**Square window cleaning robot**

**Who and why**
- For households with large or high windows that are unsafe or tiring to clean by hand.
- The user works from one side of the glass, sets the robot on the pane, starts it and later lifts it off.

**What it does**
- Crosses upright glass by itself, wets it and wipes it, travelling either way and hanging in any attitude.
- Works on framed panes (frames from 5 mm high) and on frameless glass, where it must stop before it loses its hold.

**Targets**
- Volume: 60,000 a year. A middle-priced appliance: cost matters, but not above safety.
- Size: within 280 x 280 x 105 mm.
- Mass: at most 1.6 kg with dry tanks.
- Water: 50 ml on board.
- Pace: a square metre in 2.5 minutes.
- Wiping: to within 5 mm of the frame.
- Noise: at most 72 dB(A).
- Mains failure: stays on the glass for 20 minutes.

**Loads**
- Safety rope point: a 300 N jerk, away from the robot's side.
- Carrying grip: a 160 N pull straight off the glass.

**Fits with**
- Our outside adapter: 24 V, 3.75 A, with a locking 5.5 x 2.1 mm plug. The robot draws 72 W while cleaning.
- Our safety rope, 4 mm thick.

**Environment and standards**
- Indoors and outdoors, damp air, drips and spilled water.
- IEC 60335-1; the test finger must not reach the fast moving parts.

**Shop and suppliers**
- We have a tool room, plastics moulding, printing, assembly and test lines. Regular suppliers cover sheet metal, castings, machined parts, rubber, textiles, wire goods, finishing, electronics, motors and batteries.

**Design reasoning**

**Holding on**

With water aboard the robot weighs 1.48 kg x 9.81 = 14.5 N, all of it along the glass. The user has only one side of the pane, so outside air must press the robot on: a fan empties a shallow chamber between robot and glass.

The first choice is what drives it. Two turning wiping discs would be simple. At the size limit each is 140 mm across, and together they carry all the suction. With 75 N on each and a cloth friction of 0.3, each needs 2/3 x 0.3 x 75 x 0.07 = 1.05 N·m all the time, and the drive then depends on how wet the cloth is. I separate the two jobs. Two rubber tracks carry the suction and steer by skidding; a pad round them wipes and forms the leaky edge of the chamber.

The tracks lie 154 mm apart, centre to centre, in closed wells, so air can't leak in past them. That leaves 76 mm between the wells for the fan. A large, slow impeller won't fit, so I take one of 64 mm at 25,000 rpm. Its rim runs at 84 m/s. Air at 1.2 kg/m³ gives 1.2 x 84² = 8.5 kPa, and I expect a bit under half of that, 4 kPa, as suction. A thin polycarbonate ring at that speed sees 1,200 x 84² = 8.5 MPa, which is modest against a yield of about 60 MPa; the welds are to be proved by overspeed. The shroud is welded on, the rotor is balanced at a ring on its back, and the unit hangs in four rubber grommets to keep noise out of the shell.

The chamber's lip touches about 98 mm off the middle, so it closes roughly 0.038 m². That gives 152 N at 4 kPa and 106 N at the 2.8 kPa that I hold in cleaning.

For a mains failure I carry a 14.8 V, 0.85 Ah pack: 12.6 Wh. At full speed the fan takes 24 x 2.3 = 55 W and would empty it in 14 minutes. At 18,500 rpm it takes about 25 W from the pack, which lasts 30 minutes. Suction falls with the square of speed to 2.2 kPa, or 84 N. At a damp friction of 0.5 that holds 42 N against 14.5 N of weight. Tracks and spray stop meanwhile.

**Climbing and turning**

I allow 19 N for pad drag, so climbing takes 33.5 N. About 100 N on the belts at friction 0.5 gives 50 N. Below about 0.34 they slip, so the climb on wetted glass is to be tested. Each drive wheel has a pitch radius of 15.9 mm and needs 33.5/2 x 0.0159 = 0.27 N·m; with belt and bush losses I count on 0.35.

A small brushed motor turns at 8,000 rpm. A single-start worm on 25 teeth, then 12:36 and 12:32, make 200 to 1. That gives 40 rpm and 67 mm/s. Lasting torque is 6 mN·m x 200 x 0.37 = 0.44 N·m, which I rate at 0.42; the peak is 0.95. An all-spur train would lose less, but would need a brake to hold on a wall. The worm's lead angle is only 4.9 degrees, so it should lock itself.

At peak torque the last mesh carries 0.95/0.0128 = 74 N. Over 7.6 mm of module 0.8 teeth that is about 40 MPa at the root, so the middle gear is glass-filled nylon and runs against acetal. The worm is turned brass. The belt is a bought T5 of 56 teeth, 18 mm wide, with a ribbed back. An eccentric at the idler takes up 1 mm of belt each way.

The wheels overhang their gear case. An arm of the case therefore reaches through the belt to two ledges on the well's far side, so that the glass load lies between two supports.

**A pad that follows the glass**

A pad fixed to the chassis would either lift the tracks when new or leak when matted. Mine sits on a plate that floats 1.5 mm down and 2 mm up on four springs. These push with 2.5 N and the corner feet with 1.8 N, a third of the robot's weight, so the belts bear even before the fan starts. In work the suction presses the pad on: the plate bears on it out to 111 mm, further than the lip.

**Frames and bare edges**

A pressure sensor alone notices an edge only once air is rushing in. I put a sprung foot of 18 mm in each corner. Past an edge it drops, and after 1.2 mm a flag cuts a light barrier. The sole is a 30-degree cone, so the trip comes when the edge is about 4 mm inside the foot's axis; the pad still covers 20 mm of glass there. The cone is 4 mm high and the full drop 3.5 mm, so the foot rides back up.

At a frame the foot leads the ear above it by 1.2 mm. It swings on a pivot 26 mm over the glass and trips after about 0.5 mm of travel toward a tall frame, 0.7 mm at one 5 mm high, plus the play of its stem.

**Water in any attitude**

A pump loses its prime when its inlet comes out of the water. I use a felt wick and a vibrating mesh disc at each end of the travel, with a 25 ml tank over each; only the leading one sprays. A tank holds about 14 ml in its flat body, 9 in its window and 3 in its sump. Tanks are polycarbonate, so the welded halves are tough and the level shows. A foam gasket round each window keeps spills out of the case.

**Shell, leads and building order**

At 60,000 a year nearly every rigid part is moulded: 2 mm walls in the case, half a degree of draft, rounded inside corners. The chassis is PC-ABS because it carries everything; the shell is ABS. The side frame has recesses in its sides and needs four slides in its tool. Felt, foam and cloth are die-cut, seals pressed in silicone, springs coiled. Motors, pack, sensors, belts, bushes, socket and switches are bought.

The fan motor reaches 56 mm over the glass, 1 mm above the cover's inner face, so a cap covers it under the handle. The cap is closed, to keep water off the motor, and the fan's air leaves through openings under the front and rear edges. The handle's 160 N passes through four screws, 40 N each with 10 mm of thread, then along ribs to the four nearest of the eight case screws. The 4 mm rope loops round a 4 mm steel pin, with 6 mm free behind it. Even on a 14 mm span, 300 x 14/4 = 1,050 N·mm over 6.3 mm³ is 167 MPa, against a tensile strength of about 400 MPa for the softest ISO 2338 pin.

Fan air cools the motor and crosses the electronics, so the main board is to be varnished, which the model doesn't call for yet. Leads run over the wells to keyed plugs and none crosses a moving joint. The track leads have slack, so a module can be drawn out.

Track modules are built and tensioned first, then screwed into the chassis from below. Fan, feet, pack, board, side frame and tanks follow, then the cover with its handle, and last the plate, pad and filling plugs. In service the pad peels off hook tape, and holes in the plate let a driver reach the case screws.

**Against the brief**

- Size: met, 250 x 250 x 104 mm over feet and handle, as it stands on the glass.
- Mass: met by estimate, 1.43 kg. Track modules 360 g, chassis 230, shell 210, fan 120, plate and pad 150, the rest about 360.
- Water: about 50 ml by calculation, with nothing to spare; to be measured with the felt in. The feed in every attitude is to be tested.
- Pace: 0.244 m x 67 mm/s covers a square metre in 61 s without overlap or turns. To be tested.
- Wiping: met along the sides, 3 mm. Missed in the pane's corners, where the feet stand and the pad ends 24 mm short. They serve the edge sensing, so I ask the buyer: may these four corners stay unwiped?
- Frames and free edges: met by geometry; stopping on wet glass is to be tested.
- Noise: to be tested.
- Mains failure: met by calculation, 30 minutes with a new, full pack and 14.8 x 0.85 x 0.8/25 = 0.403 h, or 24 minutes, at 80% of its capacity. A 0.65 Ah pack would be some 22 g lighter, but would last 23 minutes when new and fall short of 20 below 87%. Mine does so below 66%, so ageing must be tested. The 25 W is to be measured. The controller must refuse to start on less than 20 minutes' charge, a rule still to be added to the model.
- Rope: the pin is strong enough; the plastic round it is to be tested with the 300 N jerk.
- Grip: the screws are ample, as 40/(π x 2.9 x 10) = 0.4 MPa of shear in ABS that bears over 20; the cover's bending is to be tested. The finger gap is 29 mm, and 24 mm over the cap. A bar 12 mm lower would leave 17 and 12 mm, tight for gloves. Many bare fingers are thicker, and a poor hold can drop the robot from a window.
- Power: 3 A or 72 W in cleaning by estimate, with the charger off. With both tracks at their limit it is 3.7 A, just under the adapter's 3.75. Charging the pack adds at least 0.2 A, so the controller pauses it at that peak, which is to be measured. Otherwise cleaning and charging take 3.2 A or 77 W: missed, until the controller pauses the charger throughout cleaning. The socket takes the 5.5 x 2.1 mm plug; its locking collar is to be matched to the adapter's.
- Test finger: the 4 mm intake holes and the closed cap keep it out, and the pad plate's rim leaves a slit of only 4.4 mm before the exhaust openings, 5.9 mm with the plate hanging; approval is to be tested.
- Damp and drips: the board is to be varnished, the tank windows are sealed and a bought watertight film lies behind the speaker's grille; to be tested. Water in the motor can stop the fan and drop the robot, so the cap over it has no slots; the motor's cooling under it is to be measured.
- Volume: every process suits it. Cost: not costed.

The drive's tightest margin is a turn on dry glass. I estimate 0.85 N·m per track against the 0.95 peak, so the controller eases the fan when the motors near their limit. With the fan off on a level pane, the light load on the belts makes turning slow. The worm's locking under fan vibration also needs a test.

The pane's corners stay open. If the buyer wants them wiped, the pad has to reach past the feet and the edge sensing has to be worked out anew; the model doesn't have that. I need the answer before the tools of the chassis, side frame and pad plate are cut.

design.py (build123d, millimetres) builds the pieces and their assembly, and ends with product, the parts list, where each made piece names the folder of its shop programs. Its other words: bodies: what moves as one, the first standing still; joins: how the copies of a body hold; joints: a tree, each at 0 in the pose drawn; after: joints that move first; holds_by: the pair that keeps a setting, or hand, or load; lifted: off the floor for this move; stops: copies that meet at the end of a range; couples: gears, screws, belts and cables; followers: pushed along until they touch; rolls: how it runs on the floor; springs: their two ends; cables: drawn only; order: each copy with the way it comes from, and how far; show: about six seconds of the product at work; comes_out: pulls right out; along: threaded on before the wire is fixed; bends: pressed aside as the other moves; yearly: how many are made in a year; spec: the ratings, loads, sizes and flows of such a product; drives: what moves each axis; tools: tool points with their payload. Part 1 of 3:

FILE: design.py
"""Square window cleaning robot: a suction fan, two worm-driven tracks, a floating pad, four corner probes and two ultrasonic sprayers.
x is the way of travel, y runs along the handle, z points away from the glass."""
import functools
import math

from build123d import *


WALL, THIN, RIB = 2, 1.5, 1.2  # walls of the case, walls of small mouldings, ribs
DRAFT = 0.5
BLEND, ROOT = 0.9, 0.6  # radii of the mouldings' inside corners: between walls, and at the roots of ribs and bosses
RIDGE_W, RIDGE_H = 0.4, 0.35  # the energy directors of the ultrasonic welds, drawn unmelted
SMALL, SMALL_PILOT, SMALL_CLEAR, SMALL_BOSS = 2.2, 1.8, 2.5, 4.6  # ST2.2 thread-forming screws
LARGE, LARGE_PILOT, LARGE_CLEAR, LARGE_BOSS = 2.9, 2.4, 3.3, 6  # ST2.9

# Case
HALF, CORNER = 119.5, 23.5  # half the skirt's width, and its corner radius
STRAIGHT = HALF - CORNER
TOP, SEAM, SKIRT, BELLY = 57, 51.5, 16, 11.5  # heights: crown, cover's edge, side frame's edge, chassis's underside
FLOOR, CEILING = BELLY + WALL, TOP - WALL
TOP_HALF, CROWN_FLAT, CROWN_R, EDGE_R = 119, 97, 55, 2.2
FLUTES, FLUTE_R, FLUTE_DEPTH = (32.4, 39, 45.6), 2.8, 0.9  # the three hollows round the side
INSIDE, WAIST = 116.9, 27.6  # the side frame's inner half width, at the height where it is least
FRAME_GATE = 117.8  # the side frame is gated on its lower rim, in the middle of each side
FOOT_AT, EAR_R, EAR_BLEND, EAR_TOP = 116, 7.5, 18, 30
EAR_UNDER = 13.3  # the chassis's underside rises at its ears
PLATFORM = EAR_UNDER + WALL
LINE_X, LINE_Y, LINE_W, LINE_DEPTH = 73.5, 50, 1, 0.5  # panel lines
RECESS_X, RECESS_HALF, RECESS_LOW, RECESS_HIGH = 103, 45, 20.8, 38.5  # the spray recess flares at 45 degrees
NOZZLE_Z, NOZZLE_TILT, NOZZLE_HOLE = 29.5, 8, 11  # the spray slants toward the glass
GRILLE_AT, GRILLE_SLOTS, GRILLE_PITCH, GRILLE_W = (84.5, 87.5), (3.8, 9, 16.5, 9, 3.8), 3.9, 1.4
SPEAKER_Z, SPEAKER_D, SPEAKER_RIM = 51.5, 28, 1.1
SPEAKER_SCREWS = [(GRILLE_AT[0] + s * 11.6, GRILLE_AT[1] - s * 11.6) for s in (1, -1)]
CAP_D, CAP_H = 43, 4.5
VENT_X, VENT_L, VENT_W = -47, 40, 12  # exhaust under the front edge
CASE_SCREWS = [(sx * x, sy * y) for x, y in ((20, 105), (107, 58)) for sx in (1, -1) for sy in (1, -1)]
TOWER_D, TOWER_TOP = 9.2, 36
SWITCH_X, PANEL_Y, PANEL_Z, SWITCH_POCKET = -50, 115.4, 23.8, (17.6, 12.4)  # the master switch lies sunk in the rear wall, out of the way of cord, rope and frame
SOCKET_AT, SOCKET_Z, SOCKET_PANEL, SOCKET_FLAT = (-36, 99), TOP - 1, 2.5, 3.5  # the power plug stands on the top, behind the handle and within the bumpers
ROPE_Y, ROPE_PIN, ROPE_PIN_Z, ROPE_POCKET = 113, (4, 20), 13, (18, 105, 19, 27)  # pocket: width, back, floor, ceiling

# Handle
HANDLE_W, HANDLE_L, HANDLE_TOP, HANDLE_SEAM, HANDLE_LOW, HANDLE_R, HANDLE_WALL = 57, 174, 104, 87.5, 75.5, 12, 1.8
SCOOP_Z, SCOOP_IN, SCOOP_OUT = 85.7, 40, 52
LEG_Y, LEG_W, LEG_L = 66, 37, 24
HANDLE_SCREWS = [(sx * 13.8, sy * LEG_Y) for sx in (1, -1) for sy in (1, -1)]
HANDLE_JOIN, HANDLE_RIBS, LEAD_HOLE = 84, HANDLE_TOP - HANDLE_WALL - 0.3, (0, -62)  # where the bosses of the halves meet; the top of the lower half's ribs
LIGHT_Y, LIGHT_L, LIGHT_W = -60, 23, 2
KEY_Z, KEY_FACE, KEY_GAP = (HANDLE_TOP + HANDLE_LOW) / 2, -90, 0.25
BULKHEAD, KEY_TRAVEL, KEY_IDLE = -79, 1.1, 0.4  # the key moves KEY_IDLE before it meets its switch
KEY_L, KEY_STEM, KEY_TIP, KEY_STEM_L, KEY_HOLE = 7.2, 5.3, 3.6, 14.1, 4.3  # from the key's face
KEY_GATE = (12, (KEY_Z - HANDLE_SEAM) / 2)  # the key is fed through a blade on its back, which runs free between the two bulkheads
TAB_W, TAB_H, TAB_T = 29, 0.8, 1.2  # the tabs that keep the key in; pressed at one end, it rocks about their other end
KEY_BOARD, KEY_BOARD_Y, KEY_BOARD_Z = (21, 26, 1.6), -62, 84.6
KEY_BOARD_SCREWS = [(7.4, -71), (-7.4, -53)]

# Tanks and sprayers, right side
WINDOW_X, WINDOW_W, WINDOW_L = 101.5, 23.6, 83
TANK_IN, TANK_OUT, TANK_L, TANK_Z, TANK_SHOULDER = 85, 115.3, 88, 41, 50.1  # 25 ml
WINDOW_GASKET = 2  # thick and wide
TANK_SCREWS = [(90, 49), (90, -49)]
SUMP_X, SUMP_W, SUMP_Z = 93.5, 25, 18
DISC_D, DISC_T, SEAT_D, SEAT_T, SEAT_LIP, SEAT_SQUEEZE, RETAINER_SCREW = 16, 0.6, 19, 2.25, 1, 0.2, 14.5  # the squeeze is a share of the thickness
WICK_X, WICK_T, WICK_L, WICK_W, WICK_TIP = TANK_IN + THIN + 0.3, 3, 76, SUMP_W - 3.5, (8, 6)
DISC_Z = SEAT_T * (1 - SEAT_SQUEEZE)  # along the spray, from the seat's floor
RETAINER_Z, RETAINER_T = DISC_Z + DISC_T + SEAT_LIP * (1 - SEAT_SQUEEZE), 1.2
PLUG_L, PLUG_W, PLUG_T, FILLER_D = 31, 17, 1.5, 10
PLUG_AT, PLUG_TILT = (WINDOW_X, -20.7, 56.7), 4.5

# Pad and its floating plate
PLATE_HALF, PLATE_Z, PLATE_RIM, PLATE_NOTCH = 120.7, 5, 9.5, 11.4
PAD_HALF, PAD_T, PAD_CORNER, PAD_OPEN = 121.8, 4, 94, 92
PAD_LAND, TAPE_L, TAPE_W = 111, 100, 8  # the plate bears on the pad out to PAD_LAND, and the tapes lie beyond
GUIDES = [(sx * 109, sy * 76) for sx in (1, -1) for sy in (1, -1)]
GUIDE_END, GUIDE_TOP, PLATE_DROP, PLATE_RISE = 8.2, 22, 1.5, BELLY - PLATE_RIM  # the plate follows a wet or matted pad down to 2.5
CUP_TOP = GUIDE_END + PLATE_DROP + THIN
SEAL_HALF, SEAL_CORNER, SEAL_W, SEAL_REACH, SEAL_LOW, SEAL_TOP = 94.5, 24, 2.6, 5.7, PAD_T + WALL, BELLY + PLATE_DROP + 0.4
INTAKE_D, INTAKE_PITCH = 4, 8.5

# Corner probes: x points outward along the diagonal, from the foot's axis
FOOT_D, FOOT_H, FOOT_EDGE = 18, 11.8, 0.8
SOLE_H, SOLE_ANGLE, FOOT_FLOOR = 4, 30, 3  # the sole is a cone that is higher than the drop, so that the foot rides back on to the glass
STEM_D, NECK_D, STEM_TOP = 5.2, 4.4, 24
PROBE_DROP, PROBE_RISE, PROBE_SWING = 3.5, EAR_UNDER - FOOT_H, 6  # the swing is in degrees
SLEEVE_D, SLEEVE_BORE, SLEEVE_LOW, SLEEVE_TOP = 7.8, 5.6, 9.5, 18
PIVOT_X, PIVOT_D, PIVOT_L, CARRIER_W, CARRIER_BACK = -6, 2.8, 12.2, 7.8, -8.2
PIVOT_Z = WAIST - PIVOT_D / 2 - 0.1  # the roof of the side frame's ear keeps the trunnions in their notches
PROBE_PUSH = (PIVOT_Z - EAR_UNDER) * math.tan(math.radians(PROBE_SWING))  # the sleeve's travel in its hole
SWING_RISE = 0.7  # the glass pushes the foot up its sleeve by so much as it swings in
PLATFORM_END, ABUTMENT, RETURN_D = -33, -19, 4.4
RETURN_Z = PLATFORM + RETURN_D / 2
BEAM_X, BEAM_Z, TRIP_RISE, TRIP_DROP = -18.5, 23.2, 0.6, 1.2  # the sensor's beam, and the travels of prongs and flag that cut it
SENSOR_X, SENSOR_Y, SENSOR_Z = BEAM_X - 10, 7, BEAM_Z - 2.5
TRIGGER_Z, TRIGGER_TOP, TRIGGER_W = SLEEVE_TOP + PROBE_DROP, STEM_TOP - 0.1, 1.4
ARM_X, ARM_TOP = -5.4, BEAM_Z + TRIP_DROP + 1.3  # the trigger's arm steps up there

# Track modules: x along the belt, y up from the glass, z inward from the belt's middle
TRACK_Y, AXLE_X, AXLE_H = 77, 45, 18
BELT_PITCH, BELT_W, WHEEL_TEETH, BELT_BACK = 5, 18, 20, 1.2  # T5 profile, 56 teeth
PITCH_R = BELT_PITCH * WHEEL_TEETH / (2 * math.pi)
LAND = 0.42  # T5: the wheel's tips lie this far inside the cords
HUB, SHAFT_D, JOURNAL_D, FLAT = 11, 6, 4, 2.2  # half the wheel's length; the flats lie this far from the axis
CASE_OUT, CASE_R, CASE_WALL, CASE_RIM = 11.7, 16, 1.6, 32.3
CASE_IN, LID_OUT, BUSH_SEAT, BUSH_FLANGE = CASE_OUT + WALL, CASE_RIM + WALL, 15.3, 2
END_PLAY, LID_SEAT = 0.2, CASE_RIM - 1
SHOULDER = LID_SEAT - BUSH_FLANGE - END_PLAY
SHAFT_ENDS, CLIP_GROOVES = (-13, 36.3), [(4, -HUB - 0.9, 0.75), (3.2, LID_OUT + END_PLAY, 0.65)]  # DIN 6799: diameter, from, width
FINE, COARSE, SHIFT, BACKLASH = 0.6, 0.8, 0.3, 0.07  # modules; the pinions' profile shift; backlash of each wheel
WORM_WHEEL_TEETH, PINION_TEETH, MIDDLE_TEETH, OUTPUT_TEETH = 25, 12, 36, 32  # 25 x 3 x 2.67 = 200 to 1
WORM_PITCH_D, WORM_L, WORM_HUB, WORM_HUB_D, WORM_BORE = 7, 9, 3, 5.2, 2
WORM_LEAD, WORM_D, WORM_ROOT, WORM_GAP = math.pi * FINE, WORM_PITCH_D + 2 * FINE, WORM_PITCH_D - 2.5 * FINE, 0.46
WORM_HELIX = math.degrees(math.atan(FINE / WORM_PITCH_D))
MOTOR_D, MOTOR_FLATS, MOTOR_L, MOTOR_FACE, MOTOR_H, MOTOR_NOSE = 24.2, 18.3, 30.8, 5.4, 16.5, 8
MOTOR_Z = (CASE_IN + CASE_RIM) / 2
MIDDLE_AT = (AXLE_X - COARSE * (PINION_TEETH + OUTPUT_TEETH) / 2, AXLE_H)
WORM_WHEEL_H = MOTOR_H + (WORM_PITCH_D + FINE * WORM_WHEEL_TEETH) / 2
WORM_WHEEL_AT = (MIDDLE_AT[0] - math.sqrt((FINE * (PINION_TEETH + MIDDLE_TEETH) / 2) ** 2 - (WORM_WHEEL_H - AXLE_H) ** 2), WORM_WHEEL_H)
WORM_X = WORM_WHEEL_AT[0] - 4.7
GEAR_PIN, GEAR_PIN_Z, GEAR_BORE, GEAR_END = (3, 22), 13.2, 3.2, 31.7
WORM_WHEEL_Z, WORM_WHEEL_W, OUTPUT_Z, OUTPUT_W, MIDDLE_Z = 21, 4, 17.5, 7.6, 27.5
LID_SCREWS = [(AXLE_X + 18, AXLE_H), (-AXLE_X - 18, AXLE_H), (12.5, 5.2)]
THROW, ECCENTRIC_D, ECCENTRIC_SEAT, CLAMP_R, CLAMP_SWING = 0.8, (15.8, 13.8), 17.2, 11.2, 40  # the idler's eccentric takes up 1 mm of belt each way
ECCENTRIC_AT, ECCENTRIC_END = (-AXLE_X, AXLE_H - THROW), HUB + END_PLAY + BUSH_FLANGE
MOUNT_X, MOUNT_H, MOUNT_Z, LEAD_X, LEAD_Z = 64.5, 30, 18, -27.6, 28.5
OUTRIGGER_X, OUTRIGGER_H, OUTRIGGER_TIP, LEDGE_Z = 12, 29, -13.2, -10.5
WELL_L, WELL_IN, WELL_OUT, WELL_TOP, WELL_WALL = 140, 40, 91, 39, 1.8
ROOF = WELL_TOP + WELL_WALL
GROMMET_HOLE, GROMMET_D = 11, 14  # the hole passes the lead's 6-pole JST GH plug, 8.75 x 4.15
TRACK_RPM = 40

# Fan
IMPELLER_D, EYE_D, BLADES, BACK_Z, SHROUD_Z, SHROUD_RISE, SHROUD_T = 64, 28, 9, 26.5, 17.8, 3.2, 1.2
HUB_LOW, HUB_D, HUB_WASHER, FAN_SHAFT, FAN_FLAT, FAN_SHAFT_END = 24, 9, 0.8, 4, 1.6, 17.5  # the hub is clamped between two ISO 7089 washers
BLADE = (EYE_D / 2 + 1.8, IMPELLER_D / 2 - 0.9, 55)  # inner and outer radius, sweep
INLET_D, INLET_Z, GASKET_T, GASKET_D = 24, FLOOR + 2, 3, (66, 74)  # the gasket lies between the fan's posts and under its vanes, so that it doesn't bow the inlet toward the impeller
FAN_R, FAN_DECK, VANES = 37.5, 31, 12
HUB_TOP, TRIM_R = FAN_DECK - HUB_WASHER, 22
FAN_POSTS, FAN_POST_D = [(sx * 30, sy * 30) for sx in (1, -1) for sy in (1, -1)], 9
FAN_MOTOR_Z, FAN_BOLTS, FAN_PILOT = FAN_DECK + WALL, 9, 10
DAMPER_BORE, DAMPER_HOLE, DAMPER_D, DAMPER_T = 5, 8, 11, 2  # the rubber grommets that the fan hangs in
FAN_POST_TOP = FAN_MOTOR_Z + DAMPER_T
FAN_POST_CORE = FAN_POST_TOP - 7.2 - THIN
FAN_RPM = 25000  # 84 m/s at the rim, for 4 kPa
CROSS_RIBS = (-48, 42.5)  # from well to well, on both sides of the fan

# Electrics
BOARD, BOARD_X, BOARD_Z = (48, 170, 1.6), -59, 44
BOARD_SCREWS = [(-78, 80), (-78, -80), (-54, 32), (-54, -32)]
BATTERY, BATTERY_X, CRADLE_Z, LINER_T = (33, 60, 28.5), 64.5, FLOOR + 2.5, 7  # the pack floats between two soft liners: they are squeezed by 25%, and by 45% when it has swollen a tenth
LINER = (14, 36)  # small, so that it doesn't lift the cover off the tank's gasket
BATTERY_Z = (CRADLE_Z + CEILING - BATTERY[2]) / 2
PORT_AT, PORT_D, TUBE_D, TUBE_BORE, TUBE_Z = (-72, 0), 3.2, 4.5, 2.5, (16, 38)
CLIPS = [(x, s * 76) for x in (5, 55) for s in (1, -1)]  # forks on the wells that hold the corner leads
EDGE_IN, EDGE_OUT, EDGE_REAR = BOARD_X + BOARD[0] / 2, BOARD_X - BOARD[0] / 2, BOARD[1] / 2
PLUG_DEPTH = 3.5  # how far a lead's cores reach into their socket
PLUGS = {  # the main board's sockets: the place of the mouth, and the way that it faces
    "supply": (-66, EDGE_REAR, 90), "switch": (-54, EDGE_REAR, 90), "battery": (EDGE_IN, 34, 0), "fan": (EDGE_IN, 19, 0),
    "front track": (EDGE_IN, -47.5, 0), "rear track": (EDGE_IN, 64.5, 0), "handle": (EDGE_IN, -62, 0), "speaker": (EDGE_IN, 53, 0),
    "right sprayer": (EDGE_IN, -34, 0), "left sprayer": (EDGE_OUT, -58, 180),
    "probe 1": (EDGE_IN, 76, 0), "probe 2": (EDGE_OUT, 68, 180), "probe 3": (EDGE_OUT, -69, 180), "probe 4": (EDGE_IN, -76, 0)}

LOW = (Align.CENTER, Align.CENTER, Align.MIN)
SIDES = [Rot(0, 0, 0), Rot(0, 0, 180)]
CORNERS = [Rot(0, 0, 45 + 90 * k) * Pos(FOOT_AT * math.sqrt(2), 0, 0) for k in range(4)]
TRACKS = [Rot(0, 0, turn) * Pos(0, TRACK_Y, 0) * Rot(90, 0, 0) for turn in (180, 0)]  # front, rear


def slope(degrees):
    return math.tan(math.radians(degrees))


def polar(r, degrees):
    return r * math.cos(math.radians(degrees)), r * math.sin(math.radians(degrees))


def spot(place, *point):
    """A point of a sub-assembly, in the robot's frame."""
    return list((place * Pos(*point)).position)


def plan(places, *points):
    """The plan positions of points that each of several sub-assemblies has."""
    return [spot(place, *point)[:2] for place in places for point in points]


def rounded(w, h, r=0, at=((0, 0),)):
    """Rectangles with round corners; an oblong where r is half the shorter side."""
    with BuildSketch() as outline:
        with Locations(*at):
            if 2 * r >= min(w, h):
                SlotOverall(max(w, h), min(w, h), rotation=90 * (h > w))
            elif r:
                RectangleRounded(w, h, r)
            else:
                Rectangle(w, h)
    return outline.sketch


def circle(d):
    with BuildSketch() as outline:
        Circle(d / 2)
    return outline.sketch


def outline_of(*points):
    with BuildSketch() as outline:
        with BuildLine():
            Polyline(*points, close=True)
        make_face()
    return outline.sketch


def band(outer, inner):
    with BuildSketch() as outline:
        add(outer)
        add(inner, mode=Mode.SUBTRACT)
    return outline.sketch


def d_bore(d, flat):
    """A bore with a flat toward +y."""
    with BuildSketch() as outline:
        Circle(d / 2)
        with Locations((0, flat + d / 2)):
            Rectangle(d, d, mode=Mode.SUBTRACT)
    return outline.sketch


def drafted(outline, root, tip, lean=DRAFT, edge=0):
    """Solids that have the outline at the height root and narrow toward the height tip, where their edge has the radius edge."""
    way, solids = (0, 0, math.copysign(1, tip - root)), []
    for face in outline.faces():
        with BuildPart() as prism:
            extrude(Pos(0, 0, root) * face, amount=abs(tip - root), dir=way)
            if lean:
                draft([f for f in prism.faces() if abs(f.normal_at().Z) < 0.5], Plane((0, 0, root), z_dir=way), lean)
            if edge:
                fillet(prism.faces().sort_by(Axis((0, 0, 0), way))[-1].edges(), edge)
        solids.append(prism.solid())
    return solids


def block(outline, root, tip, lean=DRAFT, mode=Mode.ADD, places=(Location(),), edge=0):
    """A feature: drafted walls, ribs or pockets."""
    with Locations(*places):
        add(drafted(outline, root, tip, lean, edge), mode=mode)


def boss(at, d, root, tip, lean=DRAFT, mode=Mode.ADD):
    """A feature: round bosses, d across at the height tip and wider toward root."""
    ends = (d / 2 + abs(tip - root) * slope(lean), d / 2)
    with Locations(*[(x, y, min(root, tip)) for x, y in at]):
        if lean:
            Cone(*(ends if tip > root else ends[::-1]), abs(tip - root), align=LOW, mode=mode)
        else:
            Cylinder(d / 2, abs(tip - root), align=LOW, mode=mode)


def hole(at, d, mouth, end, lean=0):
    boss(at, d, mouth, end, lean, Mode.SUBTRACT)


def pilot_hole(at, d, mouth, end):
    """A feature: cored holes for thread-forming screws, straight where the thread grips and drafted beyond."""
    grip = mouth + math.copysign(3 * d, end - mouth)
    hole(at, d, mouth, grip)
    hole(at, d - 2 * abs(end - grip) * slope(0.7), grip, end, 0.7)


def lead_in(at, d, mouth, inward, size=0.4):
    """The chamfer at the mouth of holes that run from there toward +z (inward = 1) or -z."""
    boss(at, d, mouth, mouth + inward * size, 45, Mode.SUBTRACT)


def inside_corners(moulding, but=()):
    """The sharp inside corners of a moulding as built so far, but for those that lie at the heights named."""
    sides, corners = {}, []
    for face in moulding.faces():
        for edge in face.edges():
            sides.setdefault(edge, []).append((face, edge))
    for edge, pair in sides.items():
        if len(pair) == 2 and not any(abs((edge @ 0.5).Z - z) < 0.001 for z in but):
            first, second = (face.normal_at(edge @ 0.5) for face, _ in pair)
            if first.get_angle(second) > 20 and first.cross(second).dot(pair[0][1] % 0.5) < 0:
                corners.append(edge)
    return corners


def turned(*points, mode=Mode.ADD):
    """A feature: the profile (radius, z) revolved about z."""
    revolve(Plane.XZ * outline_of(*points), Axis.Z, mode=mode)


def director(x=0, y=0, way=1):
    """The corners of an energy director's section."""
    return (x - RIDGE_W / 2, y), (x, y + way * RIDGE_H), (x + RIDGE_W / 2, y)


def across(outline, width):
    """A feature: a side view (x, z), drafted both ways from its middle."""
    for tip in (width / 2, -width / 2):
        block(outline, 0, tip, places=[Rot(90, 0, 0)])


def around(section, straight):
    """The section (distance from the middle, z) carried round a square whose corner arcs are centred at straight."""
    with BuildPart() as side:
        extrude(Plane.XZ * section, amount=straight, both=True)
        revolve(Plane.XZ.offset(-straight) * section, Axis((straight, straight, 0), (0, 0, 1)), 90)
    with BuildPart() as ring:
        with PolarLocations(0, 4):
            add(side.part)
    return ring.part


O = [(0, 0)]


# ---------------------------------------------------------------- case

@functools.cache
def pillow(inset):
    """The crowned top, as a solid that ends inset under its skin."""
    low = SEAM - 8
    with BuildSketch() as section:
        with Locations((CROWN_FLAT, TOP - CROWN_R)):
            Circle(CROWN_R - inset)
        add(outline_of((CROWN_FLAT, low), (TOP_HALF - inset, low), (TOP_HALF - inset, TOP + 1), (CROWN_FLAT, TOP + 1)), mode=Mode.INTERSECT)
        if inset < WALL:
            fillet(section.vertices().group_by(Axis.X)[-1].sort_by(Axis.Y)[-1], EDGE_R - inset)
        add(outline_of((STRAIGHT, low), (CROWN_FLAT, low), (CROWN_FLAT, TOP - inset), (STRAIGHT, TOP - inset)))
    with BuildPart() as body:
        add(around(section.sketch, STRAIGHT))
        block(rounded(2 * STRAIGHT, 2 * STRAIGHT), low, TOP - inset, 0)
    return body.part


def square(half):
    return rounded(2 * half, 2 * half, half - STRAIGHT)


@functools.cache
def eared(grow):
    """The plan of the skirt with its four ears, grown all round."""
    middle, a, b = Vector((STRAIGHT - FOOT_AT) * math.sqrt(2), 0), CORNER + EAR_BLEND, EAR_R + EAR_BLEND
    along = (a * a - b * b + middle.X ** 2) / (-2 * middle.X)
    with BuildLine() as corner:
        for side in (1, -1):
            blend = middle + Vector(along, side * math.sqrt(a * a - along * along))
            root, neck = middle + (blend - middle) * ((CORNER + grow) / a), blend * ((EAR_R + grow) / b)
            RadiusArc(middle + Vector(*polar(CORNER + grow, 45 * side)), root, side * (CORNER + grow))
            RadiusArc(root, neck, -side * (EAR_BLEND - grow))
        ThreePointArc(neck, (EAR_R + grow, 0), (neck.X, -neck.Y))
    with BuildSketch() as outline:
        with BuildLine():
            add([place * edge for place in CORNERS for edge in corner.edges()])
            add([Edge.make_line((HALF + grow, -STRAIGHT), (HALF + grow, STRAIGHT)).rotate(Axis.Z, 90 * k) for k in range(4)])
        make_face()
    return outline.sketch


def window_plan(grow):
    return rounded(WINDOW_W + 2 * grow, WINDOW_L + 2 * grow, WINDOW_L, [(WINDOW_X, 0)])


@functools.cache
def make_top_cover():
    with BuildPart() as lines:
        block(rounded(2 * HALF, LINE_W, at=[(0, LINE_Y), (0, -LINE_Y)]), SEAM + 0.8, TOP + 1, 0)
        block(rounded(LINE_W, 2 * LINE_Y, at=[(LINE_X, 0), (-LINE_X, 0)]), SEAM + 0.8, TOP + 1, 0)
        add(pillow(LINE_DEPTH), mode=Mode.SUBTRACT)
    with BuildPart() as ribs:
        start, (tower_x, tower_y) = LEG_Y - LEG_L / 2, CASE_SCREWS[0]
        along = rounded(RIB + 0.1, INSIDE - 0.7 - start, at=[(s * x, (INSIDE - 0.7 + start) / 2) for x in (9, tower_x) for s in (1, -1)])
        for outline in (along, rounded(2 * tower_x, RIB + 0.1, at=[(0, tower_y)])):  # take the handle's load to the case screws
            block(outline, CEILING + 0.3, CEILING - 5.5, places=SIDES)
        block(window_plan(1.65), TOP, SEAM, places=SIDES)  # collars, which press the tanks' gaskets
        boss([SOCKET_AT], 13, TOP, SOCKET_Z - SOCKET_PANEL)
        add(pillow(WALL - 0.5), mode=Mode.INTERSECT)
    with BuildPart() as cover:
        add(pillow(0))
        split(bisect_by=Plane.XY.offset(SEAM))
        add(pillow(WALL), mode=Mode.SUBTRACT)
        add(lines.part, mode=Mode.SUBTRACT)
        block(band(square(TOP_HALF - 1.2), square(INSIDE - 1.3)), SEAM + 1.1, SEAM, 0)
        block(band(square(INSIDE), square(INSIDE - 1.3)), SEAM, SEAM - 2.5, 2)  # the lip that pilots it in the side frame
        add(ribs.part)
        block(rounded(THIN, 5, at=[(0, ROPE_Y - 1)]), SEAM + 2, ROPE_PIN_Z + ROPE_PIN[1] + 0.3)  # keeps the rope pin down
        boss(CASE_SCREWS, LARGE_BOSS - 0.4, CEILING + 0.2, TOWER_TOP - 1)
        pilot_hole(CASE_SCREWS, LARGE_PILOT, TOWER_TOP - 1, CEILING - 1)
        lead_in(CASE_SCREWS, LARGE_PILOT, TOWER_TOP - 1, 1)
        boss([GRILLE_AT], SPEAKER_D + 2.6, CEILING + 0.3, SPEAKER_Z - SPEAKER_RIM)
        boss(SPEAKER_SCREWS, SMALL_BOSS, CEILING + 0.3, SPEAKER_Z - SPEAKER_RIM)
        hole([GRILLE_AT], SPEAKER_D + 0.2, SPEAKER_Z - SPEAKER_RIM, SPEAKER_Z)
        hole([GRILLE_AT], SPEAKER_D - 2.6, SPEAKER_Z, CEILING, DRAFT)
        hole(SPEAKER_SCREWS, SMALL_PILOT, SPEAKER_Z - SPEAKER_RIM, TOP - 1)
        for k, length in enumerate(GRILLE_SLOTS, -2):
            block(rounded(GRILLE_W, length, GRILLE_W, [(k * GRILLE_PITCH, 0)]), CEILING - 1, TOP + 1, 0, Mode.SUBTRACT, [Pos(*GRILLE_AT) * Rot(0, 0, 45)])
        block(window_plan(0.3), SEAM, TOP + 1, mode=Mode.SUBTRACT, places=SIDES)
        hole([SOCKET_AT], 11.4, TOP, SOCKET_Z, 3)
        block(d_bore(8.2, SOCKET_FLAT + 0.1), SOCKET_Z - SOCKET_PANEL, SOCKET_Z, 0, Mode.SUBTRACT, [Pos(*SOCKET_AT)])  # cut-out of an M8 panel socket; the flat takes the locking ring's torque
        hole(O, CAP_D + 0.3, CEILING, TOP)
        hole(HANDLE_SCREWS, LARGE_CLEAR, CEILING, TOP)
        hole([LEAD_HOLE], 12, CEILING, TOP)
        hole([(0, LEG_Y)], 6, TOP, TOP - 0.7, 10)  # room for the scar of the handle's sprue
    return cover.part


def recess_plan(grow):
    back, front, flare = RECESS_X - grow, HALF + 5, RECESS_HALF - HALF + grow * math.sqrt(2)
    with BuildSketch() as outline:
        add(outline_of((back, -back - flare), (front, -front - flare), (front + 5, -front - flare), (front + 5, front + flare), (front, front + flare), (back, back + flare)))
        fillet(outline.vertices().group_by(Axis.X)[0], 2 * (BLEND + grow))
    return outline.sketch


def rear_hole(outline, mouth, end, lean=0, edge=0):
    """A feature: an opening in the rear wall, at the master switch."""
    block(outline, mouth, end, lean, Mode.SUBTRACT, [Pos(SWITCH_X, 0, PANEL_Z) * Rot(-90, 0, 0)], edge)


@functools.cache
def side_room():
    """The room inside the side frame, less the backs of its recesses."""
    wide, back, low, high = ROPE_POCKET
    with BuildPart() as backs:
        for tip in (RECESS_LOW - 1.8, RECESS_HIGH + 1.8):
            block(recess_plan(1.8), WAIST, tip, places=SIDES, edge=BLEND + 1.8)
        for tip in (low - 1.8, high + 2.2):
            block(rounded(wide + 4, 2 * (HALF - back + 2), 5, [(0, HALF)]), WAIST, tip)
        for tip in (SKIRT, PANEL_Z + SWITCH_POCKET[1] / 2 + 1.8):
            block(rounded(SWITCH_POCKET[0] + 3.8, 2 * (HALF - PANEL_Y + 1.8), 2, [(SWITCH_X, HALF)]), WAIST, tip)
    with BuildPart() as room:
        block(eared(INSIDE - HALF + (WAIST - SKIRT) * slope(DRAFT) - 0.02), SKIRT, WAIST, edge=ROOT)
        for tip in (SKIRT, SEAM):
            block(square(INSIDE), WAIST, tip, -DRAFT)
        add(backs.part, mode=Mode.SUBTRACT)
    return room.part


def rope_pocket():
    wide, back, low, high = ROPE_POCKET
    with BuildPart() as pocket:
        block(rounded(wide, high - low, 2), HALF + 0.5, back, 1, places=[Pos(0, 0, (low + high) / 2) * Rot(-90, 0, 0)], edge=BLEND)
    return pocket.part


@functools.cache
def make_side_frame():
    with BuildSketch() as section:
        add(outline_of((STRAIGHT, SKIRT), (HALF, SKIRT), (TOP_HALF, SEAM), (STRAIGHT, SEAM)))
        with Locations(*[(HALF + (TOP_HALF - HALF) * (z - SKIRT) / (SEAM - SKIRT) + FLUTE_R - FLUTE_DEPTH, z) for z in FLUTES]):
            Circle(FLUTE_R, mode=Mode.SUBTRACT)
        fillet([v for v in section.vertices() if SKIRT + 1 < v.Y < SEAM - 1], 2)
    with BuildPart() as ear:
        block(eared(-0.05), SKIRT, EAR_TOP + 1, 1.2)
        extrude(CORNERS[0] * (Plane.XZ * outline_of((-18, SKIRT), (10, SKIRT), (10, EAR_TOP - 0.7), (-18, EAR_TOP))), amount=30, both=True, mode=Mode.INTERSECT)  # its top falls outward
        fillet([e for e in ear.faces().sort_by(Axis.Z)[-1].edges() if e.center().Z < EAR_TOP - 0.001], 1.5)
    with BuildPart() as recess:
        block(recess_plan(0), RECESS_LOW - 1, RECESS_HIGH + 1, 0)
        side = outline_of((RECESS_X, RECESS_LOW + 0.5), (HALF + 1, RECESS_LOW), (HALF + 1, RECESS_HIGH), (RECESS_X, RECESS_HIGH - 0.3))
        extrude(Plane.XZ * side, amount=HALF, both=True, mode=Mode.INTERSECT)
        fillet([e for e in recess.edges() if e.center().X < HALF and abs(e.center().Z - NOZZLE_Z) > 5], BLEND)
        with Locations(Pos(RECESS_X - 1, 0, NOZZLE_Z - (RECESS_X - 1 - SUMP_X) * slope(NOZZLE_TILT)) * Rot(0, 90, 0)):
            Cone(NOZZLE_HOLE / 2 - 0.5, NOZZLE_HOLE / 2 + 1, 3)
    towers = [(x, y) for x, y in CASE_SCREWS if y > STRAIGHT]
    with BuildPart() as shelf:  # takes the rope's pull to two of the chassis's towers
        block(rounded(64, 2 * (HALF - towers[0][1] + 11), 11, [(0, HALF)]), WAIST, WAIST + 2.6, 0)
        block(square(INSIDE + 1), WAIST, WAIST + 2.6, 0, Mode.INTERSECT)
    with BuildPart() as frame:
        add(around(section.sketch, STRAIGHT))
        block(rounded(2 * STRAIGHT, 2 * STRAIGHT), SKIRT, SEAM, 0)
        with PolarLocations(0, 4):
            add(ear.part)
        add(side_room(), mode=Mode.SUBTRACT)
        fillet([e for e in inside_corners(frame) if min(abs(e.center().X), abs(e.center().Y)) < LINE_X], BLEND)
        add(shelf.part)
        fillet([e for e in inside_corners(frame) if abs(e.center().X) < LINE_X], ROOT)
        boss([(0, ROPE_Y)], ROPE_PIN[0] + 3.4, WAIST + 2.6, ROPE_PIN_Z + ROPE_PIN[1])
        hole(towers, TOWER_D + 0.5, WAIST, WAIST + 2.6)
        block(rounded(8, THIN, at=[(TANK_OUT - 4, y) for y in (-25, 25)]), RECESS_HIGH + 1.8, TANK_Z - 0.1, 0, places=SIDES)  # rests under the tanks
        with Locations(*SIDES):
            add(recess.part, mode=Mode.SUBTRACT)
        add(rope_pocket(), mode=Mode.SUBTRACT)
        hole([(0, ROPE_Y)], ROPE_PIN[0] + 0.2, SKIRT, SEAM)
        lead_in([(0, ROPE_Y)], ROPE_PIN[0] + 0.2, ROPE_PIN_Z + ROPE_PIN[1], -1)
        rear_hole(rounded(*SWITCH_POCKET, 1.5), HALF + 0.5, PANEL_Y, 2, ROOT)
        rear_hole(rounded(13.5, 8.5), PANEL_Y, PANEL_Y - WALL)  # cut-out of a 15 x 10.5 rocker switch
    return frame.part


def well_plan(grow):
    return rounded(WELL_L + 2 * grow, WELL_OUT - WELL_IN + 2 * grow, 4 + grow, [(0, (WELL_IN + WELL_OUT) / 2)])


def cradle_plan(grow):
    room = 0.7 + grow
    return rounded(BATTERY[0] + 2 * room, BATTERY[1] + 2 * room, room + 1, [(BATTERY_X, 0)])


MOUNTS = plan(TRACKS, (MOUNT_X, 0, MOUNT_Z), (-MOUNT_X, 0, MOUNT_Z))
GROMMETS = plan(TRACKS, (LEAD_X, 0, LEAD_Z))
TANK_POSTS = plan(SIDES, *TANK_SCREWS)
SENSOR_POSTS, SENSOR_PEGS = plan(CORNERS, (SENSOR_X, SENSOR_Y)), plan(CORNERS, (SENSOR_X, -SENSOR_Y))
POSTS = [(BOARD_SCREWS, BOARD_Z, SMALL_PILOT), (TANK_POSTS, TANK_Z, SMALL_PILOT)]


@functools.cache
def chassis_tray():
    """The room inside the chassis's rim, with a platform for each corner probe."""
    with BuildPart() as tray:
        block(eared(0.3 - WALL), SKIRT, FLOOR, 1, edge=BLEND)
        block(rounded(52, 25, 5, [(PLATFORM_END + 26, 0)]), FLOOR, PLATFORM, 30, Mode.SUBTRACT, CORNERS)
    return tray.part


def pivot_posts():
    """Two angle posts, notched for the trunnions of a probe's carrier."""
    inner, outer, front, back, notch = CARRIER_W / 2 + 0.1, PIVOT_L / 2, PIVOT_X + 2.9, PIVOT_X - 4.5, PIVOT_D + 0.2
    with BuildPart() as posts:
        block(outline_of((front, inner), (front, outer - 0.4), (PIVOT_X + 1, outer), (back + THIN, outer), (back + THIN, outer + 3), (back, outer + 3), (back, inner)), PLATFORM, WAIST - 0.3)
        mirror(about=Plane.XZ)
        extrude(Plane.XZ * rounded(notch, 2 * notch, notch, [(PIVOT_X, PIVOT_Z + notch / 2)]), amount=PIVOT_L, both=True, mode=Mode.SUBTRACT)
    return posts.part


def chassis_deck():
    """The chassis's floor with the wells, ribs, towers and posts that stand on it, all blended into it and into each other."""
    with BuildPart() as deck:
        block(square(HALF - 1), BELLY, FLOOR, 0)
        # airtight wells for the track modules, the ribs between them and the battery's cradle
        block(well_plan(WELL_WALL), FLOOR, ROOF, places=SIDES, edge=BLEND + WELL_WALL)
        block(rounded(1.6, 2 * (WELL_IN - 0.5), at=[(x, 0) for x in CROSS_RIBS]), FLOOR, FAN_DECK)
        block(cradle_plan(1.6), FLOOR, BATTERY_Z + BATTERY[2] / 2)
        fillet(inside_corners(deck), BLEND)
        block(well_plan(0), BELLY, WELL_TOP, mode=Mode.SUBTRACT, places=SIDES, edge=BLEND)
        fillet([e for e in deck.edges().group_by(Axis.Z)[0] if max(abs(e.center().X), abs(e.center().Y)) < STRAIGHT], BLEND + WELL_WALL)
        block(cradle_plan(0.15), BATTERY_Z + BATTERY[2] / 2, CRADLE_Z, mode=Mode.SUBTRACT, edge=BLEND)
        # in the wells: the modules' bosses, each tied to the end wall, and the ledges that their outriggers bear on
        boss(MOUNTS, LARGE_BOSS, WELL_TOP, MOUNT_H)
        block(rounded(4, THIN, at=[(x + math.copysign(4, x), y) for x, y in MOUNTS]), WELL_TOP, MOUNT_H + 2)
        ledge = OUTRIGGER_H - (CASE_OUT - LEDGE_Z) * slope(DRAFT)
        block(rounded(1.6, 4, at=[(s * OUTRIGGER_X, TRACK_Y - LEDGE_Z + 2) for s in (1, -1)]), WELL_TOP, ledge, places=SIDES)
        # screw towers; pockets and guides of the pad plate's springs; posts for board, tanks and fan; the rope pin's seat
        boss(CASE_SCREWS, TOWER_D, FLOOR, TOWER_TOP)
        boss(GUIDES, 13.4, FLOOR, GUIDE_TOP + THIN)
        hole(GUIDES, 10.4, BELLY, GUIDE_TOP, DRAFT)
        boss(GUIDES, SMALL_BOSS - 0.2, GUIDE_TOP, GUIDE_END)
        for at, top, pilot in POSTS:
            boss(at, pilot + 3.4, FLOOR, top)
        boss(FAN_POSTS, FAN_POST_D, FLOOR, FAN_DECK - DAMPER_T)
        boss([(0, ROPE_Y)], ROPE_PIN[0] + 3.4, FLOOR, ROPE_POCKET[2] - 2)
        fillet(inside_corners(deck), ROOT)
    return deck.part


@functools.cache
def make_chassis():
    with BuildPart() as chassis:
        block(eared(0.3), SKIRT, BELLY, 1)
        fillet(chassis.edges().group_by(Axis.Z)[0], 0.8)
        add(chassis_tray(), mode=Mode.SUBTRACT)
        block(square(HALF - 1), BELLY, FLOOR, 0, Mode.SUBTRACT)
        add(chassis_deck())
        block(rounded(50, 23, 4, [(PLATFORM_END + 27, 0)]), BELLY, EAR_UNDER, 30, Mode.SUBTRACT, CORNERS, BLEND)
        block(rounded(4, RIB + 0.2, at=[(INSIDE - 2.1, y) for y in (-90, 90)]), FLOOR, SKIRT + 3, 1, places=[Rot(0, 0, 90 * k) for k in range(4)])  # pilot the side frame
        block(rounded(VENT_L, VENT_W + 2, at=[(VENT_X, 1 - HALF + VENT_W / 2 - 1.5)]), BELLY - 1, FLOOR + 0.4, 2, Mode.SUBTRACT, SIDES)
        block(rounded(2.2, 4, at=[(FRAME_GATE, 0)]), SKIRT, SKIRT - 0.6, 0, Mode.SUBTRACT, [Rot(0, 0, 90 * k) for k in range(4)])  # room for the scars of the side frame's gates
        # the wells' holes, and what stands on their roofs
        pilot_hole(MOUNTS, LARGE_PILOT, MOUNT_H, WELL_TOP)
        lead_in(MOUNTS, LARGE_PILOT, MOUNT_H, 1)
        hole(GROMMETS, GROMMET_HOLE, WELL_TOP, ROOF)
        hole(GROMMETS, GROMMET_D + 0.4, ROOF, WELL_TOP + 1.5)
        boss([(BOARD_X + 19, y) for y in (-80, 80)], 2.5, ROOF, BOARD_Z)  # rests under the board's plug edge
        block(rounded(4, 1.4, at=[(x, y + s * 1.75) for x, y in CLIPS for s in (1, -1)]), ROOF, BOARD_Z + 6)
        # the screw towers are open from below
        hole(CASE_SCREWS, 6.2, BELLY, TOWER_TOP - 1 - WALL, DRAFT)
        hole(CASE_SCREWS, LARGE_BOSS - 0.1, TOWER_TOP, TOWER_TOP - 1, 15)
        hole(CASE_SCREWS, LARGE_CLEAR, TOWER_TOP - 1 - WALL, TOWER_TOP)
        pilot_hole(GUIDES, SMALL_PILOT, GUIDE_END, GUIDE_TOP - 1)
        # the posts are cored from below, and the fan's are stepped for its grommets
        for at, top, pilot in POSTS:
            pilot_hole(at, pilot, top, top - 8)
            hole(at, pilot + 0.6, BELLY, top - 8 - THIN, DRAFT)
        boss(FAN_POSTS, DAMPER_BORE - 0.1, FAN_DECK - DAMPER_T, FAN_POST_TOP)
        pilot_hole(FAN_POSTS, SMALL_PILOT, FAN_POST_TOP, FAN_POST_CORE + THIN)
        hole(FAN_POSTS, FAN_POST_D - 3.4, BELLY, FAN_POST_CORE, DRAFT)
        # fan inlet, with a raised rim; vacuum port; rope pin's hole; hollow under the cradle
        boss(O, INLET_D + 5, FLOOR, FLOOR + 1.2)
        hole(O, INLET_D + 2, BELLY, FLOOR + 1.2, 10)
        block(rounded(INLET_D + 4, 3), BELLY, FLOOR + 1, 0, places=[Rot(0, 0, 45), Rot(0, 0, -45)])  # finger guard
        boss(O, 5, BELLY, GUIDE_END, 2)  # stub of the sprue
        boss([PORT_AT], PORT_D, FLOOR, TUBE_Z[0] + 6)
        boss([PORT_AT], TUBE_D, FLOOR, TUBE_Z[0])
        hole([PORT_AT], 1.4, BELLY, TUBE_Z[0] + 6)
        hole([(0, ROPE_Y)], ROPE_PIN[0] + 0.2, ROPE_POCKET[2] - 2, ROPE_PIN_Z)
        lead_in([(0, ROPE_Y)], ROPE_PIN[0] + 0.2, ROPE_POCKET[2] - 2, -1)
        block(cradle_plan(0), BELLY, CRADLE_Z - WALL, 3, Mode.SUBTRACT, edge=BLEND)
        # corner probes: the sleeve's hole, which stops it both ways; pivot posts, spring seat, sensor posts
        hole(plan(CORNERS, (-PROBE_PUSH / 2, 0)), SLEEVE_D + PROBE_PUSH + 0.05, EAR_UNDER, PLATFORM)
        with Locations(*CORNERS):
            add(pivot_posts())
        seat = band(rounded(4.4, RETURN_D + 3.2, at=[(ABUTMENT + 0.8, 0)]), rounded(4, RETURN_D + 0.4, at=[(ABUTMENT + 2, 0)]))
        block(seat, PLATFORM, PLATFORM + RETURN_D, places=CORNERS)
        boss(SENSOR_POSTS + SENSOR_PEGS, SMALL_BOSS, PLATFORM, SENSOR_Z)
        boss(SENSOR_PEGS, SMALL, SENSOR_Z, SENSOR_Z + 2.5, 2)
        hole(SENSOR_POSTS, SMALL_PILOT, SENSOR_Z, PLATFORM - 0.5)
        hole(SENSOR_PEGS, 2, BELLY, SENSOR_Z - THIN, DRAFT)
    return chassis.part


@functools.cache
def make_motor_cap():
    with BuildPart() as cap:
        with BuildSketch(Plane.XZ) as section:
            add(outline_of((0, CEILING - RIB), (CAP_D / 2, CEILING - RIB), (CAP_D / 2 - 0.1, TOP + 1), (CAP_D / 2 - 5, TOP + CAP_H), (0, TOP + CAP_H)))
            fillet([v for v in section.vertices() if v.X > 1 and v.Y > TOP], 4)
        revolve(axis=Axis.Z)
        boss(O, CAP_D + 5, CEILING - RIB, CEILING, 0)  # welding flange
        turned(*director(CAP_D / 2 + 1.3, CEILING))
        turned((0, CEILING - RIB), (CAP_D / 2 - THIN, CEILING - RIB), (CAP_D / 2 - THIN - 0.1, TOP + 0.2), (CAP_D / 2 - 5.5, TOP + CAP_H - THIN), (0, TOP + CAP_H - THIN), mode=Mode.SUBTRACT)
    return cap.part


# ---------------------------------------------------------------- handle

def handle_section(inset, side):
    """The upper (side = 1) or lower half of the bar's section, inset under its skin."""
    half, end = HANDLE_W / 2 - inset, (HANDLE_TOP if side > 0 else HANDLE_LOW) - side * inset
    lean = abs(end - HANDLE_SEAM) * slope(2)
    with BuildSketch() as section:
        add(outline_of((-half, HANDLE_SEAM), (half, HANDLE_SEAM), (half - lean, end), (lean - half, end)))
        fillet([v for v in section.vertices() if abs(v.Y - end) < 0.01], HANDLE_R + side * 0.5 - inset)
    return section.sketch


@functools.cache
def handle_half(inset, side):
    """One half of the bar; inset, it is the room inside, which is open at the key's end."""
    near, far, lean = -HANDLE_L / 2 - 3 * bool(inset), HANDLE_L / 2 - inset, 2 if inset else 0.2
    end = HANDLE_TOP + 1 if side > 0 else HANDLE_LOW - 1
    with BuildPart() as half:
        extrude(Plane.XZ * handle_section(inset, side), amount=HANDLE_L, both=True)
        extrude(Plane.YZ * outline_of((near, HANDLE_SEAM), (far, HANDLE_SEAM), (far - 0.3, end), (near + lean, end)), amount=HANDLE_W, both=True, mode=Mode.INTERSECT)
        if side > 0 or inset:
            fillet([e for e in half.faces().sort_by(Axis.Y)[-1].edges() if abs(e.center().Z - HANDLE_SEAM) > 0.1], BLEND if inset else 1)
        if side < 0:
            extrude(Plane.YZ * scoop(inset), amount=HANDLE_W, both=True, mode=Mode.SUBTRACT)
    return half.part


def scoop(grow):
    """The finger room under the middle of the bar, seen from the side."""
    low, shift = HANDLE_LOW - 3, grow * 0.4
    out = SCOOP_OUT + 3 + grow * 1.4
    with BuildSketch() as side:
        add(outline_of((-out, low), (out, low), (SCOOP_IN + shift, SCOOP_Z + grow), (-SCOOP_IN - shift, SCOOP_Z + grow)))
        fillet(side.vertices().group_by(Axis.Y)[-1], 12 + grow)
    return side.sketch

def tab_grooves():
    """The grooves in both halves that the key's tabs run in."""
    deep = TAB_H - KEY_GAP + 0.2
    return drafted(rounded(TAB_W + 0.8, TAB_T + 2, at=[(0, KEY_FACE + KEY_L - TAB_T / 2 + 1)]), HANDLE_LOW + HANDLE_WALL - deep, HANDLE_TOP - HANDLE_WALL + deep, 0)


@functools.cache
def make_handle_top():
    inner = HANDLE_TOP - HANDLE_WALL
    with BuildPart() as fittings:
        block(rounded(HANDLE_W, RIB + 0.1, at=[(0, BULKHEAD + RIB / 2)]), HANDLE_TOP, KEY_Z)  # stops the key's stem and seats its spring
        boss(HANDLE_SCREWS, LARGE_BOSS - 0.4, HANDLE_TOP, HANDLE_SEAM)
        boss(KEY_BOARD_SCREWS, SMALL_BOSS, HANDLE_TOP, HANDLE_SEAM)
        add(handle_half(HANDLE_WALL - 0.5, 1), mode=Mode.INTERSECT)
    with BuildPart() as top:
        add(handle_half(0, 1))
        add(handle_half(HANDLE_WALL, 1), mode=Mode.SUBTRACT)
        add(fittings.part)
        fillet(inside_corners(top, but=[KEY_Z]), ROOT)
        boss(HANDLE_SCREWS, LARGE_BOSS - 0.55, HANDLE_SEAM, HANDLE_JOIN - 1, 0.9)
        boss(KEY_BOARD_SCREWS, SMALL_BOSS, HANDLE_SEAM, KEY_BOARD_Z + KEY_BOARD[2], 0)
        pilot_hole(HANDLE_SCREWS, LARGE_PILOT, HANDLE_JOIN - 1, inner - 1.5)
        pilot_hole(KEY_BOARD_SCREWS, SMALL_PILOT, KEY_BOARD_Z + KEY_BOARD[2], inner - 1)
        with Locations(Pos(0, BULKHEAD, KEY_Z) * Rot(90, 0, 0)):
            Cylinder(KEY_HOLE / 2, 6, mode=Mode.SUBTRACT)
        add(tab_grooves(), mode=Mode.SUBTRACT)
        block(rounded(HANDLE_W - 2 * (HANDLE_WALL - 0.5), 4.5, at=[(0, KEY_FACE + KEY_L + 0.6)]), HANDLE_SEAM, KEY_Z + 2, 2, Mode.SUBTRACT)  # room for the scar of the key ring's gate
        block(rounded(LIGHT_W, LIGHT_L, LIGHT_W, [(0, LIGHT_Y)]), inner, HANDLE_TOP, 0, Mode.SUBTRACT)
    return top.part


def leg_plan(inset):
    return rounded(LEG_W - 2 * inset, LEG_L - 2 * inset, 9 - inset, [(0, LEG_Y), (0, -LEG_Y)])


@functools.cache
def make_handle_bottom():
    with BuildPart() as inside:
        add(handle_half(HANDLE_WALL - 0.5, -1))
        block(leg_plan(HANDLE_WALL - 0.5), HANDLE_LOW + 6, TOP + 1, 1)
        foot = LEG_Y - LARGE_BOSS / 2 - 0.3
        extrude(Plane.YZ * outline_of((-foot, HANDLE_SEAM), (foot, HANDLE_SEAM), (SCOOP_OUT, HANDLE_RIBS), (-SCOOP_OUT, HANDLE_RIBS)), amount=LEG_W / 2, both=True)
    with BuildPart() as ribs:  # carry the fingers' pull to the legs
        block(rounded(WALL, 2 * foot, at=[(x, 0) for x, y in HANDLE_SCREWS if y > 0]), TOP + WALL, HANDLE_RIBS)
        add(inside.part, mode=Mode.INTERSECT)
    with BuildPart() as bulkhead:
        block(rounded(HANDLE_W, RIB + 0.1, at=[(0, BULKHEAD + RIB / 2)]), HANDLE_LOW, HANDLE_SEAM)
        add(inside.part, mode=Mode.INTERSECT)
    with BuildPart() as posts:  # the screws' bosses and the ribs' ends, on the legs' soles
        block(rounded(HANDLE_W, HANDLE_L), TOP + 1, TOP + WALL, 0)
        block(rounded(WALL, 2 * LEG_Y, at=[(x, 0) for x, y in HANDLE_SCREWS if y > 0]), TOP + WALL, HANDLE_JOIN - 1)
        boss(HANDLE_SCREWS, LARGE_BOSS + 1.6, TOP + WALL, HANDLE_JOIN)
        fillet(inside_corners(posts, but=[HANDLE_JOIN - 1]), ROOT)
        block(leg_plan(0.6), HANDLE_JOIN + 1, TOP + 1, 0, Mode.INTERSECT)
    with BuildPart() as seam:  # the line that rings the lower half behind the key
        block(rounded(HANDLE_W + 2, 0.6, at=[(0, BULKHEAD - 1)]), HANDLE_LOW - 1, HANDLE_SEAM, 0)
        add(handle_half(0.25, -1), mode=Mode.SUBTRACT)
    with BuildPart() as bottom:
        add(handle_half(0, -1))
        block(leg_plan(0), HANDLE_LOW + 4.5, TOP, 1)
        fillet(inside_corners(bottom), BLEND)
        add(handle_half(HANDLE_WALL, -1), mode=Mode.SUBTRACT)
        fillet(inside_corners(bottom), BLEND)
        add([ribs.part, bulkhead.part])
        fillet(inside_corners(bottom), ROOT)
        block(leg_plan(HANDLE_WALL), HANDLE_LOW + 6, TOP + WALL, 1, Mode.SUBTRACT, edge=BLEND)
        add(posts.part)
        add(seam.part, mode=Mode.SUBTRACT)
        add(tab_grooves(), mode=Mode.SUBTRACT)
        block(rounded(14, RIB - 0.1, at=[(0, BULKHEAD + RIB / 2)]), HANDLE_SEAM, KEY_Z - 0.1, 0)
        with Locations(Pos(0, BULKHEAD, KEY_Z) * Rot(90, 0, 0)):
            Cylinder(KEY_HOLE / 2, 6, mode=Mode.SUBTRACT)
        hole(HANDLE_SCREWS, LARGE_BOSS - 0.3, HANDLE_JOIN, HANDLE_JOIN - 1, 5)  # sockets that pilot the upper half
        hole(HANDLE_SCREWS, LARGE_CLEAR, HANDLE_JOIN - 1, TOP, DRAFT)
        hole([LEAD_HOLE], 12, TOP, TOP + WALL)
    return bottom.part


def key_plan(inset):
    return rounded(HANDLE_W - 2 * (HANDLE_WALL + KEY_GAP + inset) - 0.3, HANDLE_TOP - HANDLE_LOW - 2 * (HANDLE_WALL + KEY_GAP + inset), HANDLE_R - 1.5 - inset)


KEY_SEAT = BULKHEAD + 0.05 - KEY_FACE  # the key and its ring are built from the face, with z pointing into the handle


@functools.cache
def make_key_ring():
    with BuildPart() as ring:
        block(key_plan(0), KEY_L, 0, 0.8)
        fillet(ring.edges().group_by(Axis.Z)[0], 0.5)
        block(rounded(TAB_W, HANDLE_TOP - HANDLE_LOW - 2 * (HANDLE_WALL + KEY_GAP - TAB_H), 0.4), KEY_L, KEY_L - TAB_T, 0)
        block(key_plan(1.8), THIN, KEY_L, -DRAFT, Mode.SUBTRACT)
        block(key_plan(1.15), 0, THIN, 0, Mode.SUBTRACT)
    return ring.part


@functools.cache
def make_start_key():
    with BuildPart() as key:
        block(key_plan(1.2), 0, THIN, 0)
        block(band(key_plan(1.9), key_plan(3)), THIN, THIN + 2.5, 1)
        boss(O, KEY_STEM, THIN, KEY_SEAT - KEY_TRAVEL)  # its shoulder is the key's one stop, in the middle
        boss(O, KEY_TIP - 0.05, KEY_SEAT - KEY_TRAVEL, KEY_STEM_L)
        hole(O, 1.6, KEY_STEM_L, THIN, DRAFT)
        block(rounded(4, RIB + 0.15, at=[KEY_GATE]), THIN, KEY_STEM_L)
    return key.part


@functools.cache
def make_light_guide():
    inner, board = HANDLE_TOP - HANDLE_WALL, KEY_BOARD_Z + KEY_BOARD[2]
    with BuildPart() as guide:
        block(rounded(LIGHT_W - 0.1, LIGHT_L - 0.1, LIGHT_W), inner, HANDLE_TOP - 0.3, 0)
        block(rounded(LIGHT_W + 3, LIGHT_L + 2, 1), inner - RIB, inner, 0)
        block(rounded(LIGHT_W + 0.4, 17, 0.6, [(0, 1.5)]), inner - RIB, board)
        block(rounded(2 * LIGHT_W, 13.6, at=[(0, 1.5)]), board, board + 5.4, 1, Mode.SUBTRACT)  # room for the LEDs and the infrared receiver
    return guide.part


# ---------------------------------------------------------------- tanks and sprayers

def tank_plan(inset):
    return rounded(TANK_OUT - TANK_IN - 2 * inset, TANK_L - 2 * inset, 5 - inset, [((TANK_IN + TANK_OUT) / 2, 0)])


PLUG_PLACE = Pos(*PLUG_AT) * Rot(0, PLUG_TILT, 0)


@functools.cache
def tank_body(inset):
    with BuildPart() as body:
        block(window_plan(-inset), TANK_SHOULDER - 2, TOP + 1)
        add(pillow(inset), mode=Mode.INTERSECT)
        if inset:
            fillet([e for e in body.edges() if min(v.Z for v in e.vertices()) > TANK_SHOULDER], THIN / 2)
        block(tank_plan(inset), TANK_Z + THIN, TANK_SHOULDER - inset, edge=THIN / 2 * bool(inset))
        if not inset:
            fillet(inside_corners(body), ROOT)
    return body.part


@functools.cache
def tank_room():
    with BuildPart() as room:
        add(tank_body(THIN))
        block(rounded(PLUG_W + 2.4, PLUG_L + 3, PLUG_L), 1, -PLUG_T - THIN, 6, Mode.SUBTRACT, [PLUG_PLACE])
    return room.part


@functools.cache
def make_right_tank():
    with BuildPart() as tank:
        add(tank_body(0))
        add(tank_room(), mode=Mode.SUBTRACT)
        block(rounded(PLUG_W + 0.2, PLUG_L + 0.2, PLUG_L), -PLUG_T, 2, -6, Mode.SUBTRACT, [PLUG_PLACE])
        with Locations(PLUG_PLACE * Pos(0, 0, -PLUG_T - THIN - 0.1)):
            Cone(FILLER_D / 2, FILLER_D / 2 + 0.2, THIN + 0.2, align=LOW, mode=Mode.SUBTRACT)
    return tank.part


@functools.cache
def make_left_tank():
    with BuildPart() as tank:
        add(make_right_tank())
        mirror(about=Plane.YZ, mode=Mode.REPLACE)
    return tank.part


def make_window_gasket():
    """Lies on the tank's shoulder, and keeps what is spilled at filling out of the case."""
    with BuildPart() as gasket:
        block(band(window_plan(WINDOW_GASKET), window_plan(0)), 0, WINDOW_GASKET, 0, places=[Pos(-WINDOW_X, 0)])
    return gasket.part


NOZZLE = Pos(SUMP_X, 0, NOZZLE_Z) * Rot(0, 90 + NOZZLE_TILT, 0)  # on the seat's floor: z along the spray, x toward the glass


def sump(inset, top):
    """The sump under the tank's floor, inset under its skin; its front stands square to the spray."""
    with BuildPart() as body:
        block(rounded(2 * (SUMP_X - TANK_IN - inset), SUMP_W - 2 * inset, 2 - inset, [(SUMP_X, 0)]), top, SUMP_Z + inset)
        split(bisect_by=Plane(NOZZLE * Rot(0, DRAFT * bool(inset), 0)).offset(-inset), keep=Keep.BOTTOM)
    return body.part


def port_bores():
    """The atomiser's seat, its feed hole and the pilot holes of its retainer."""
    with BuildPart() as bores:
        boss(O, SEAT_D + 0.4, RETAINER_Z, 0, 0)
        boss(O, 9, 0, -THIN - 0.5, 0)
        boss([(0, RETAINER_SCREW), (0, -RETAINER_SCREW)], SMALL_PILOT, RETAINER_Z, -3, 0)
    return NOZZLE * bores.part


FLOOR_SLANT = Rot(0, -NOZZLE_TILT, 0)  # the tank's floor is drawn as it lies in its mould, with the port's axis along x
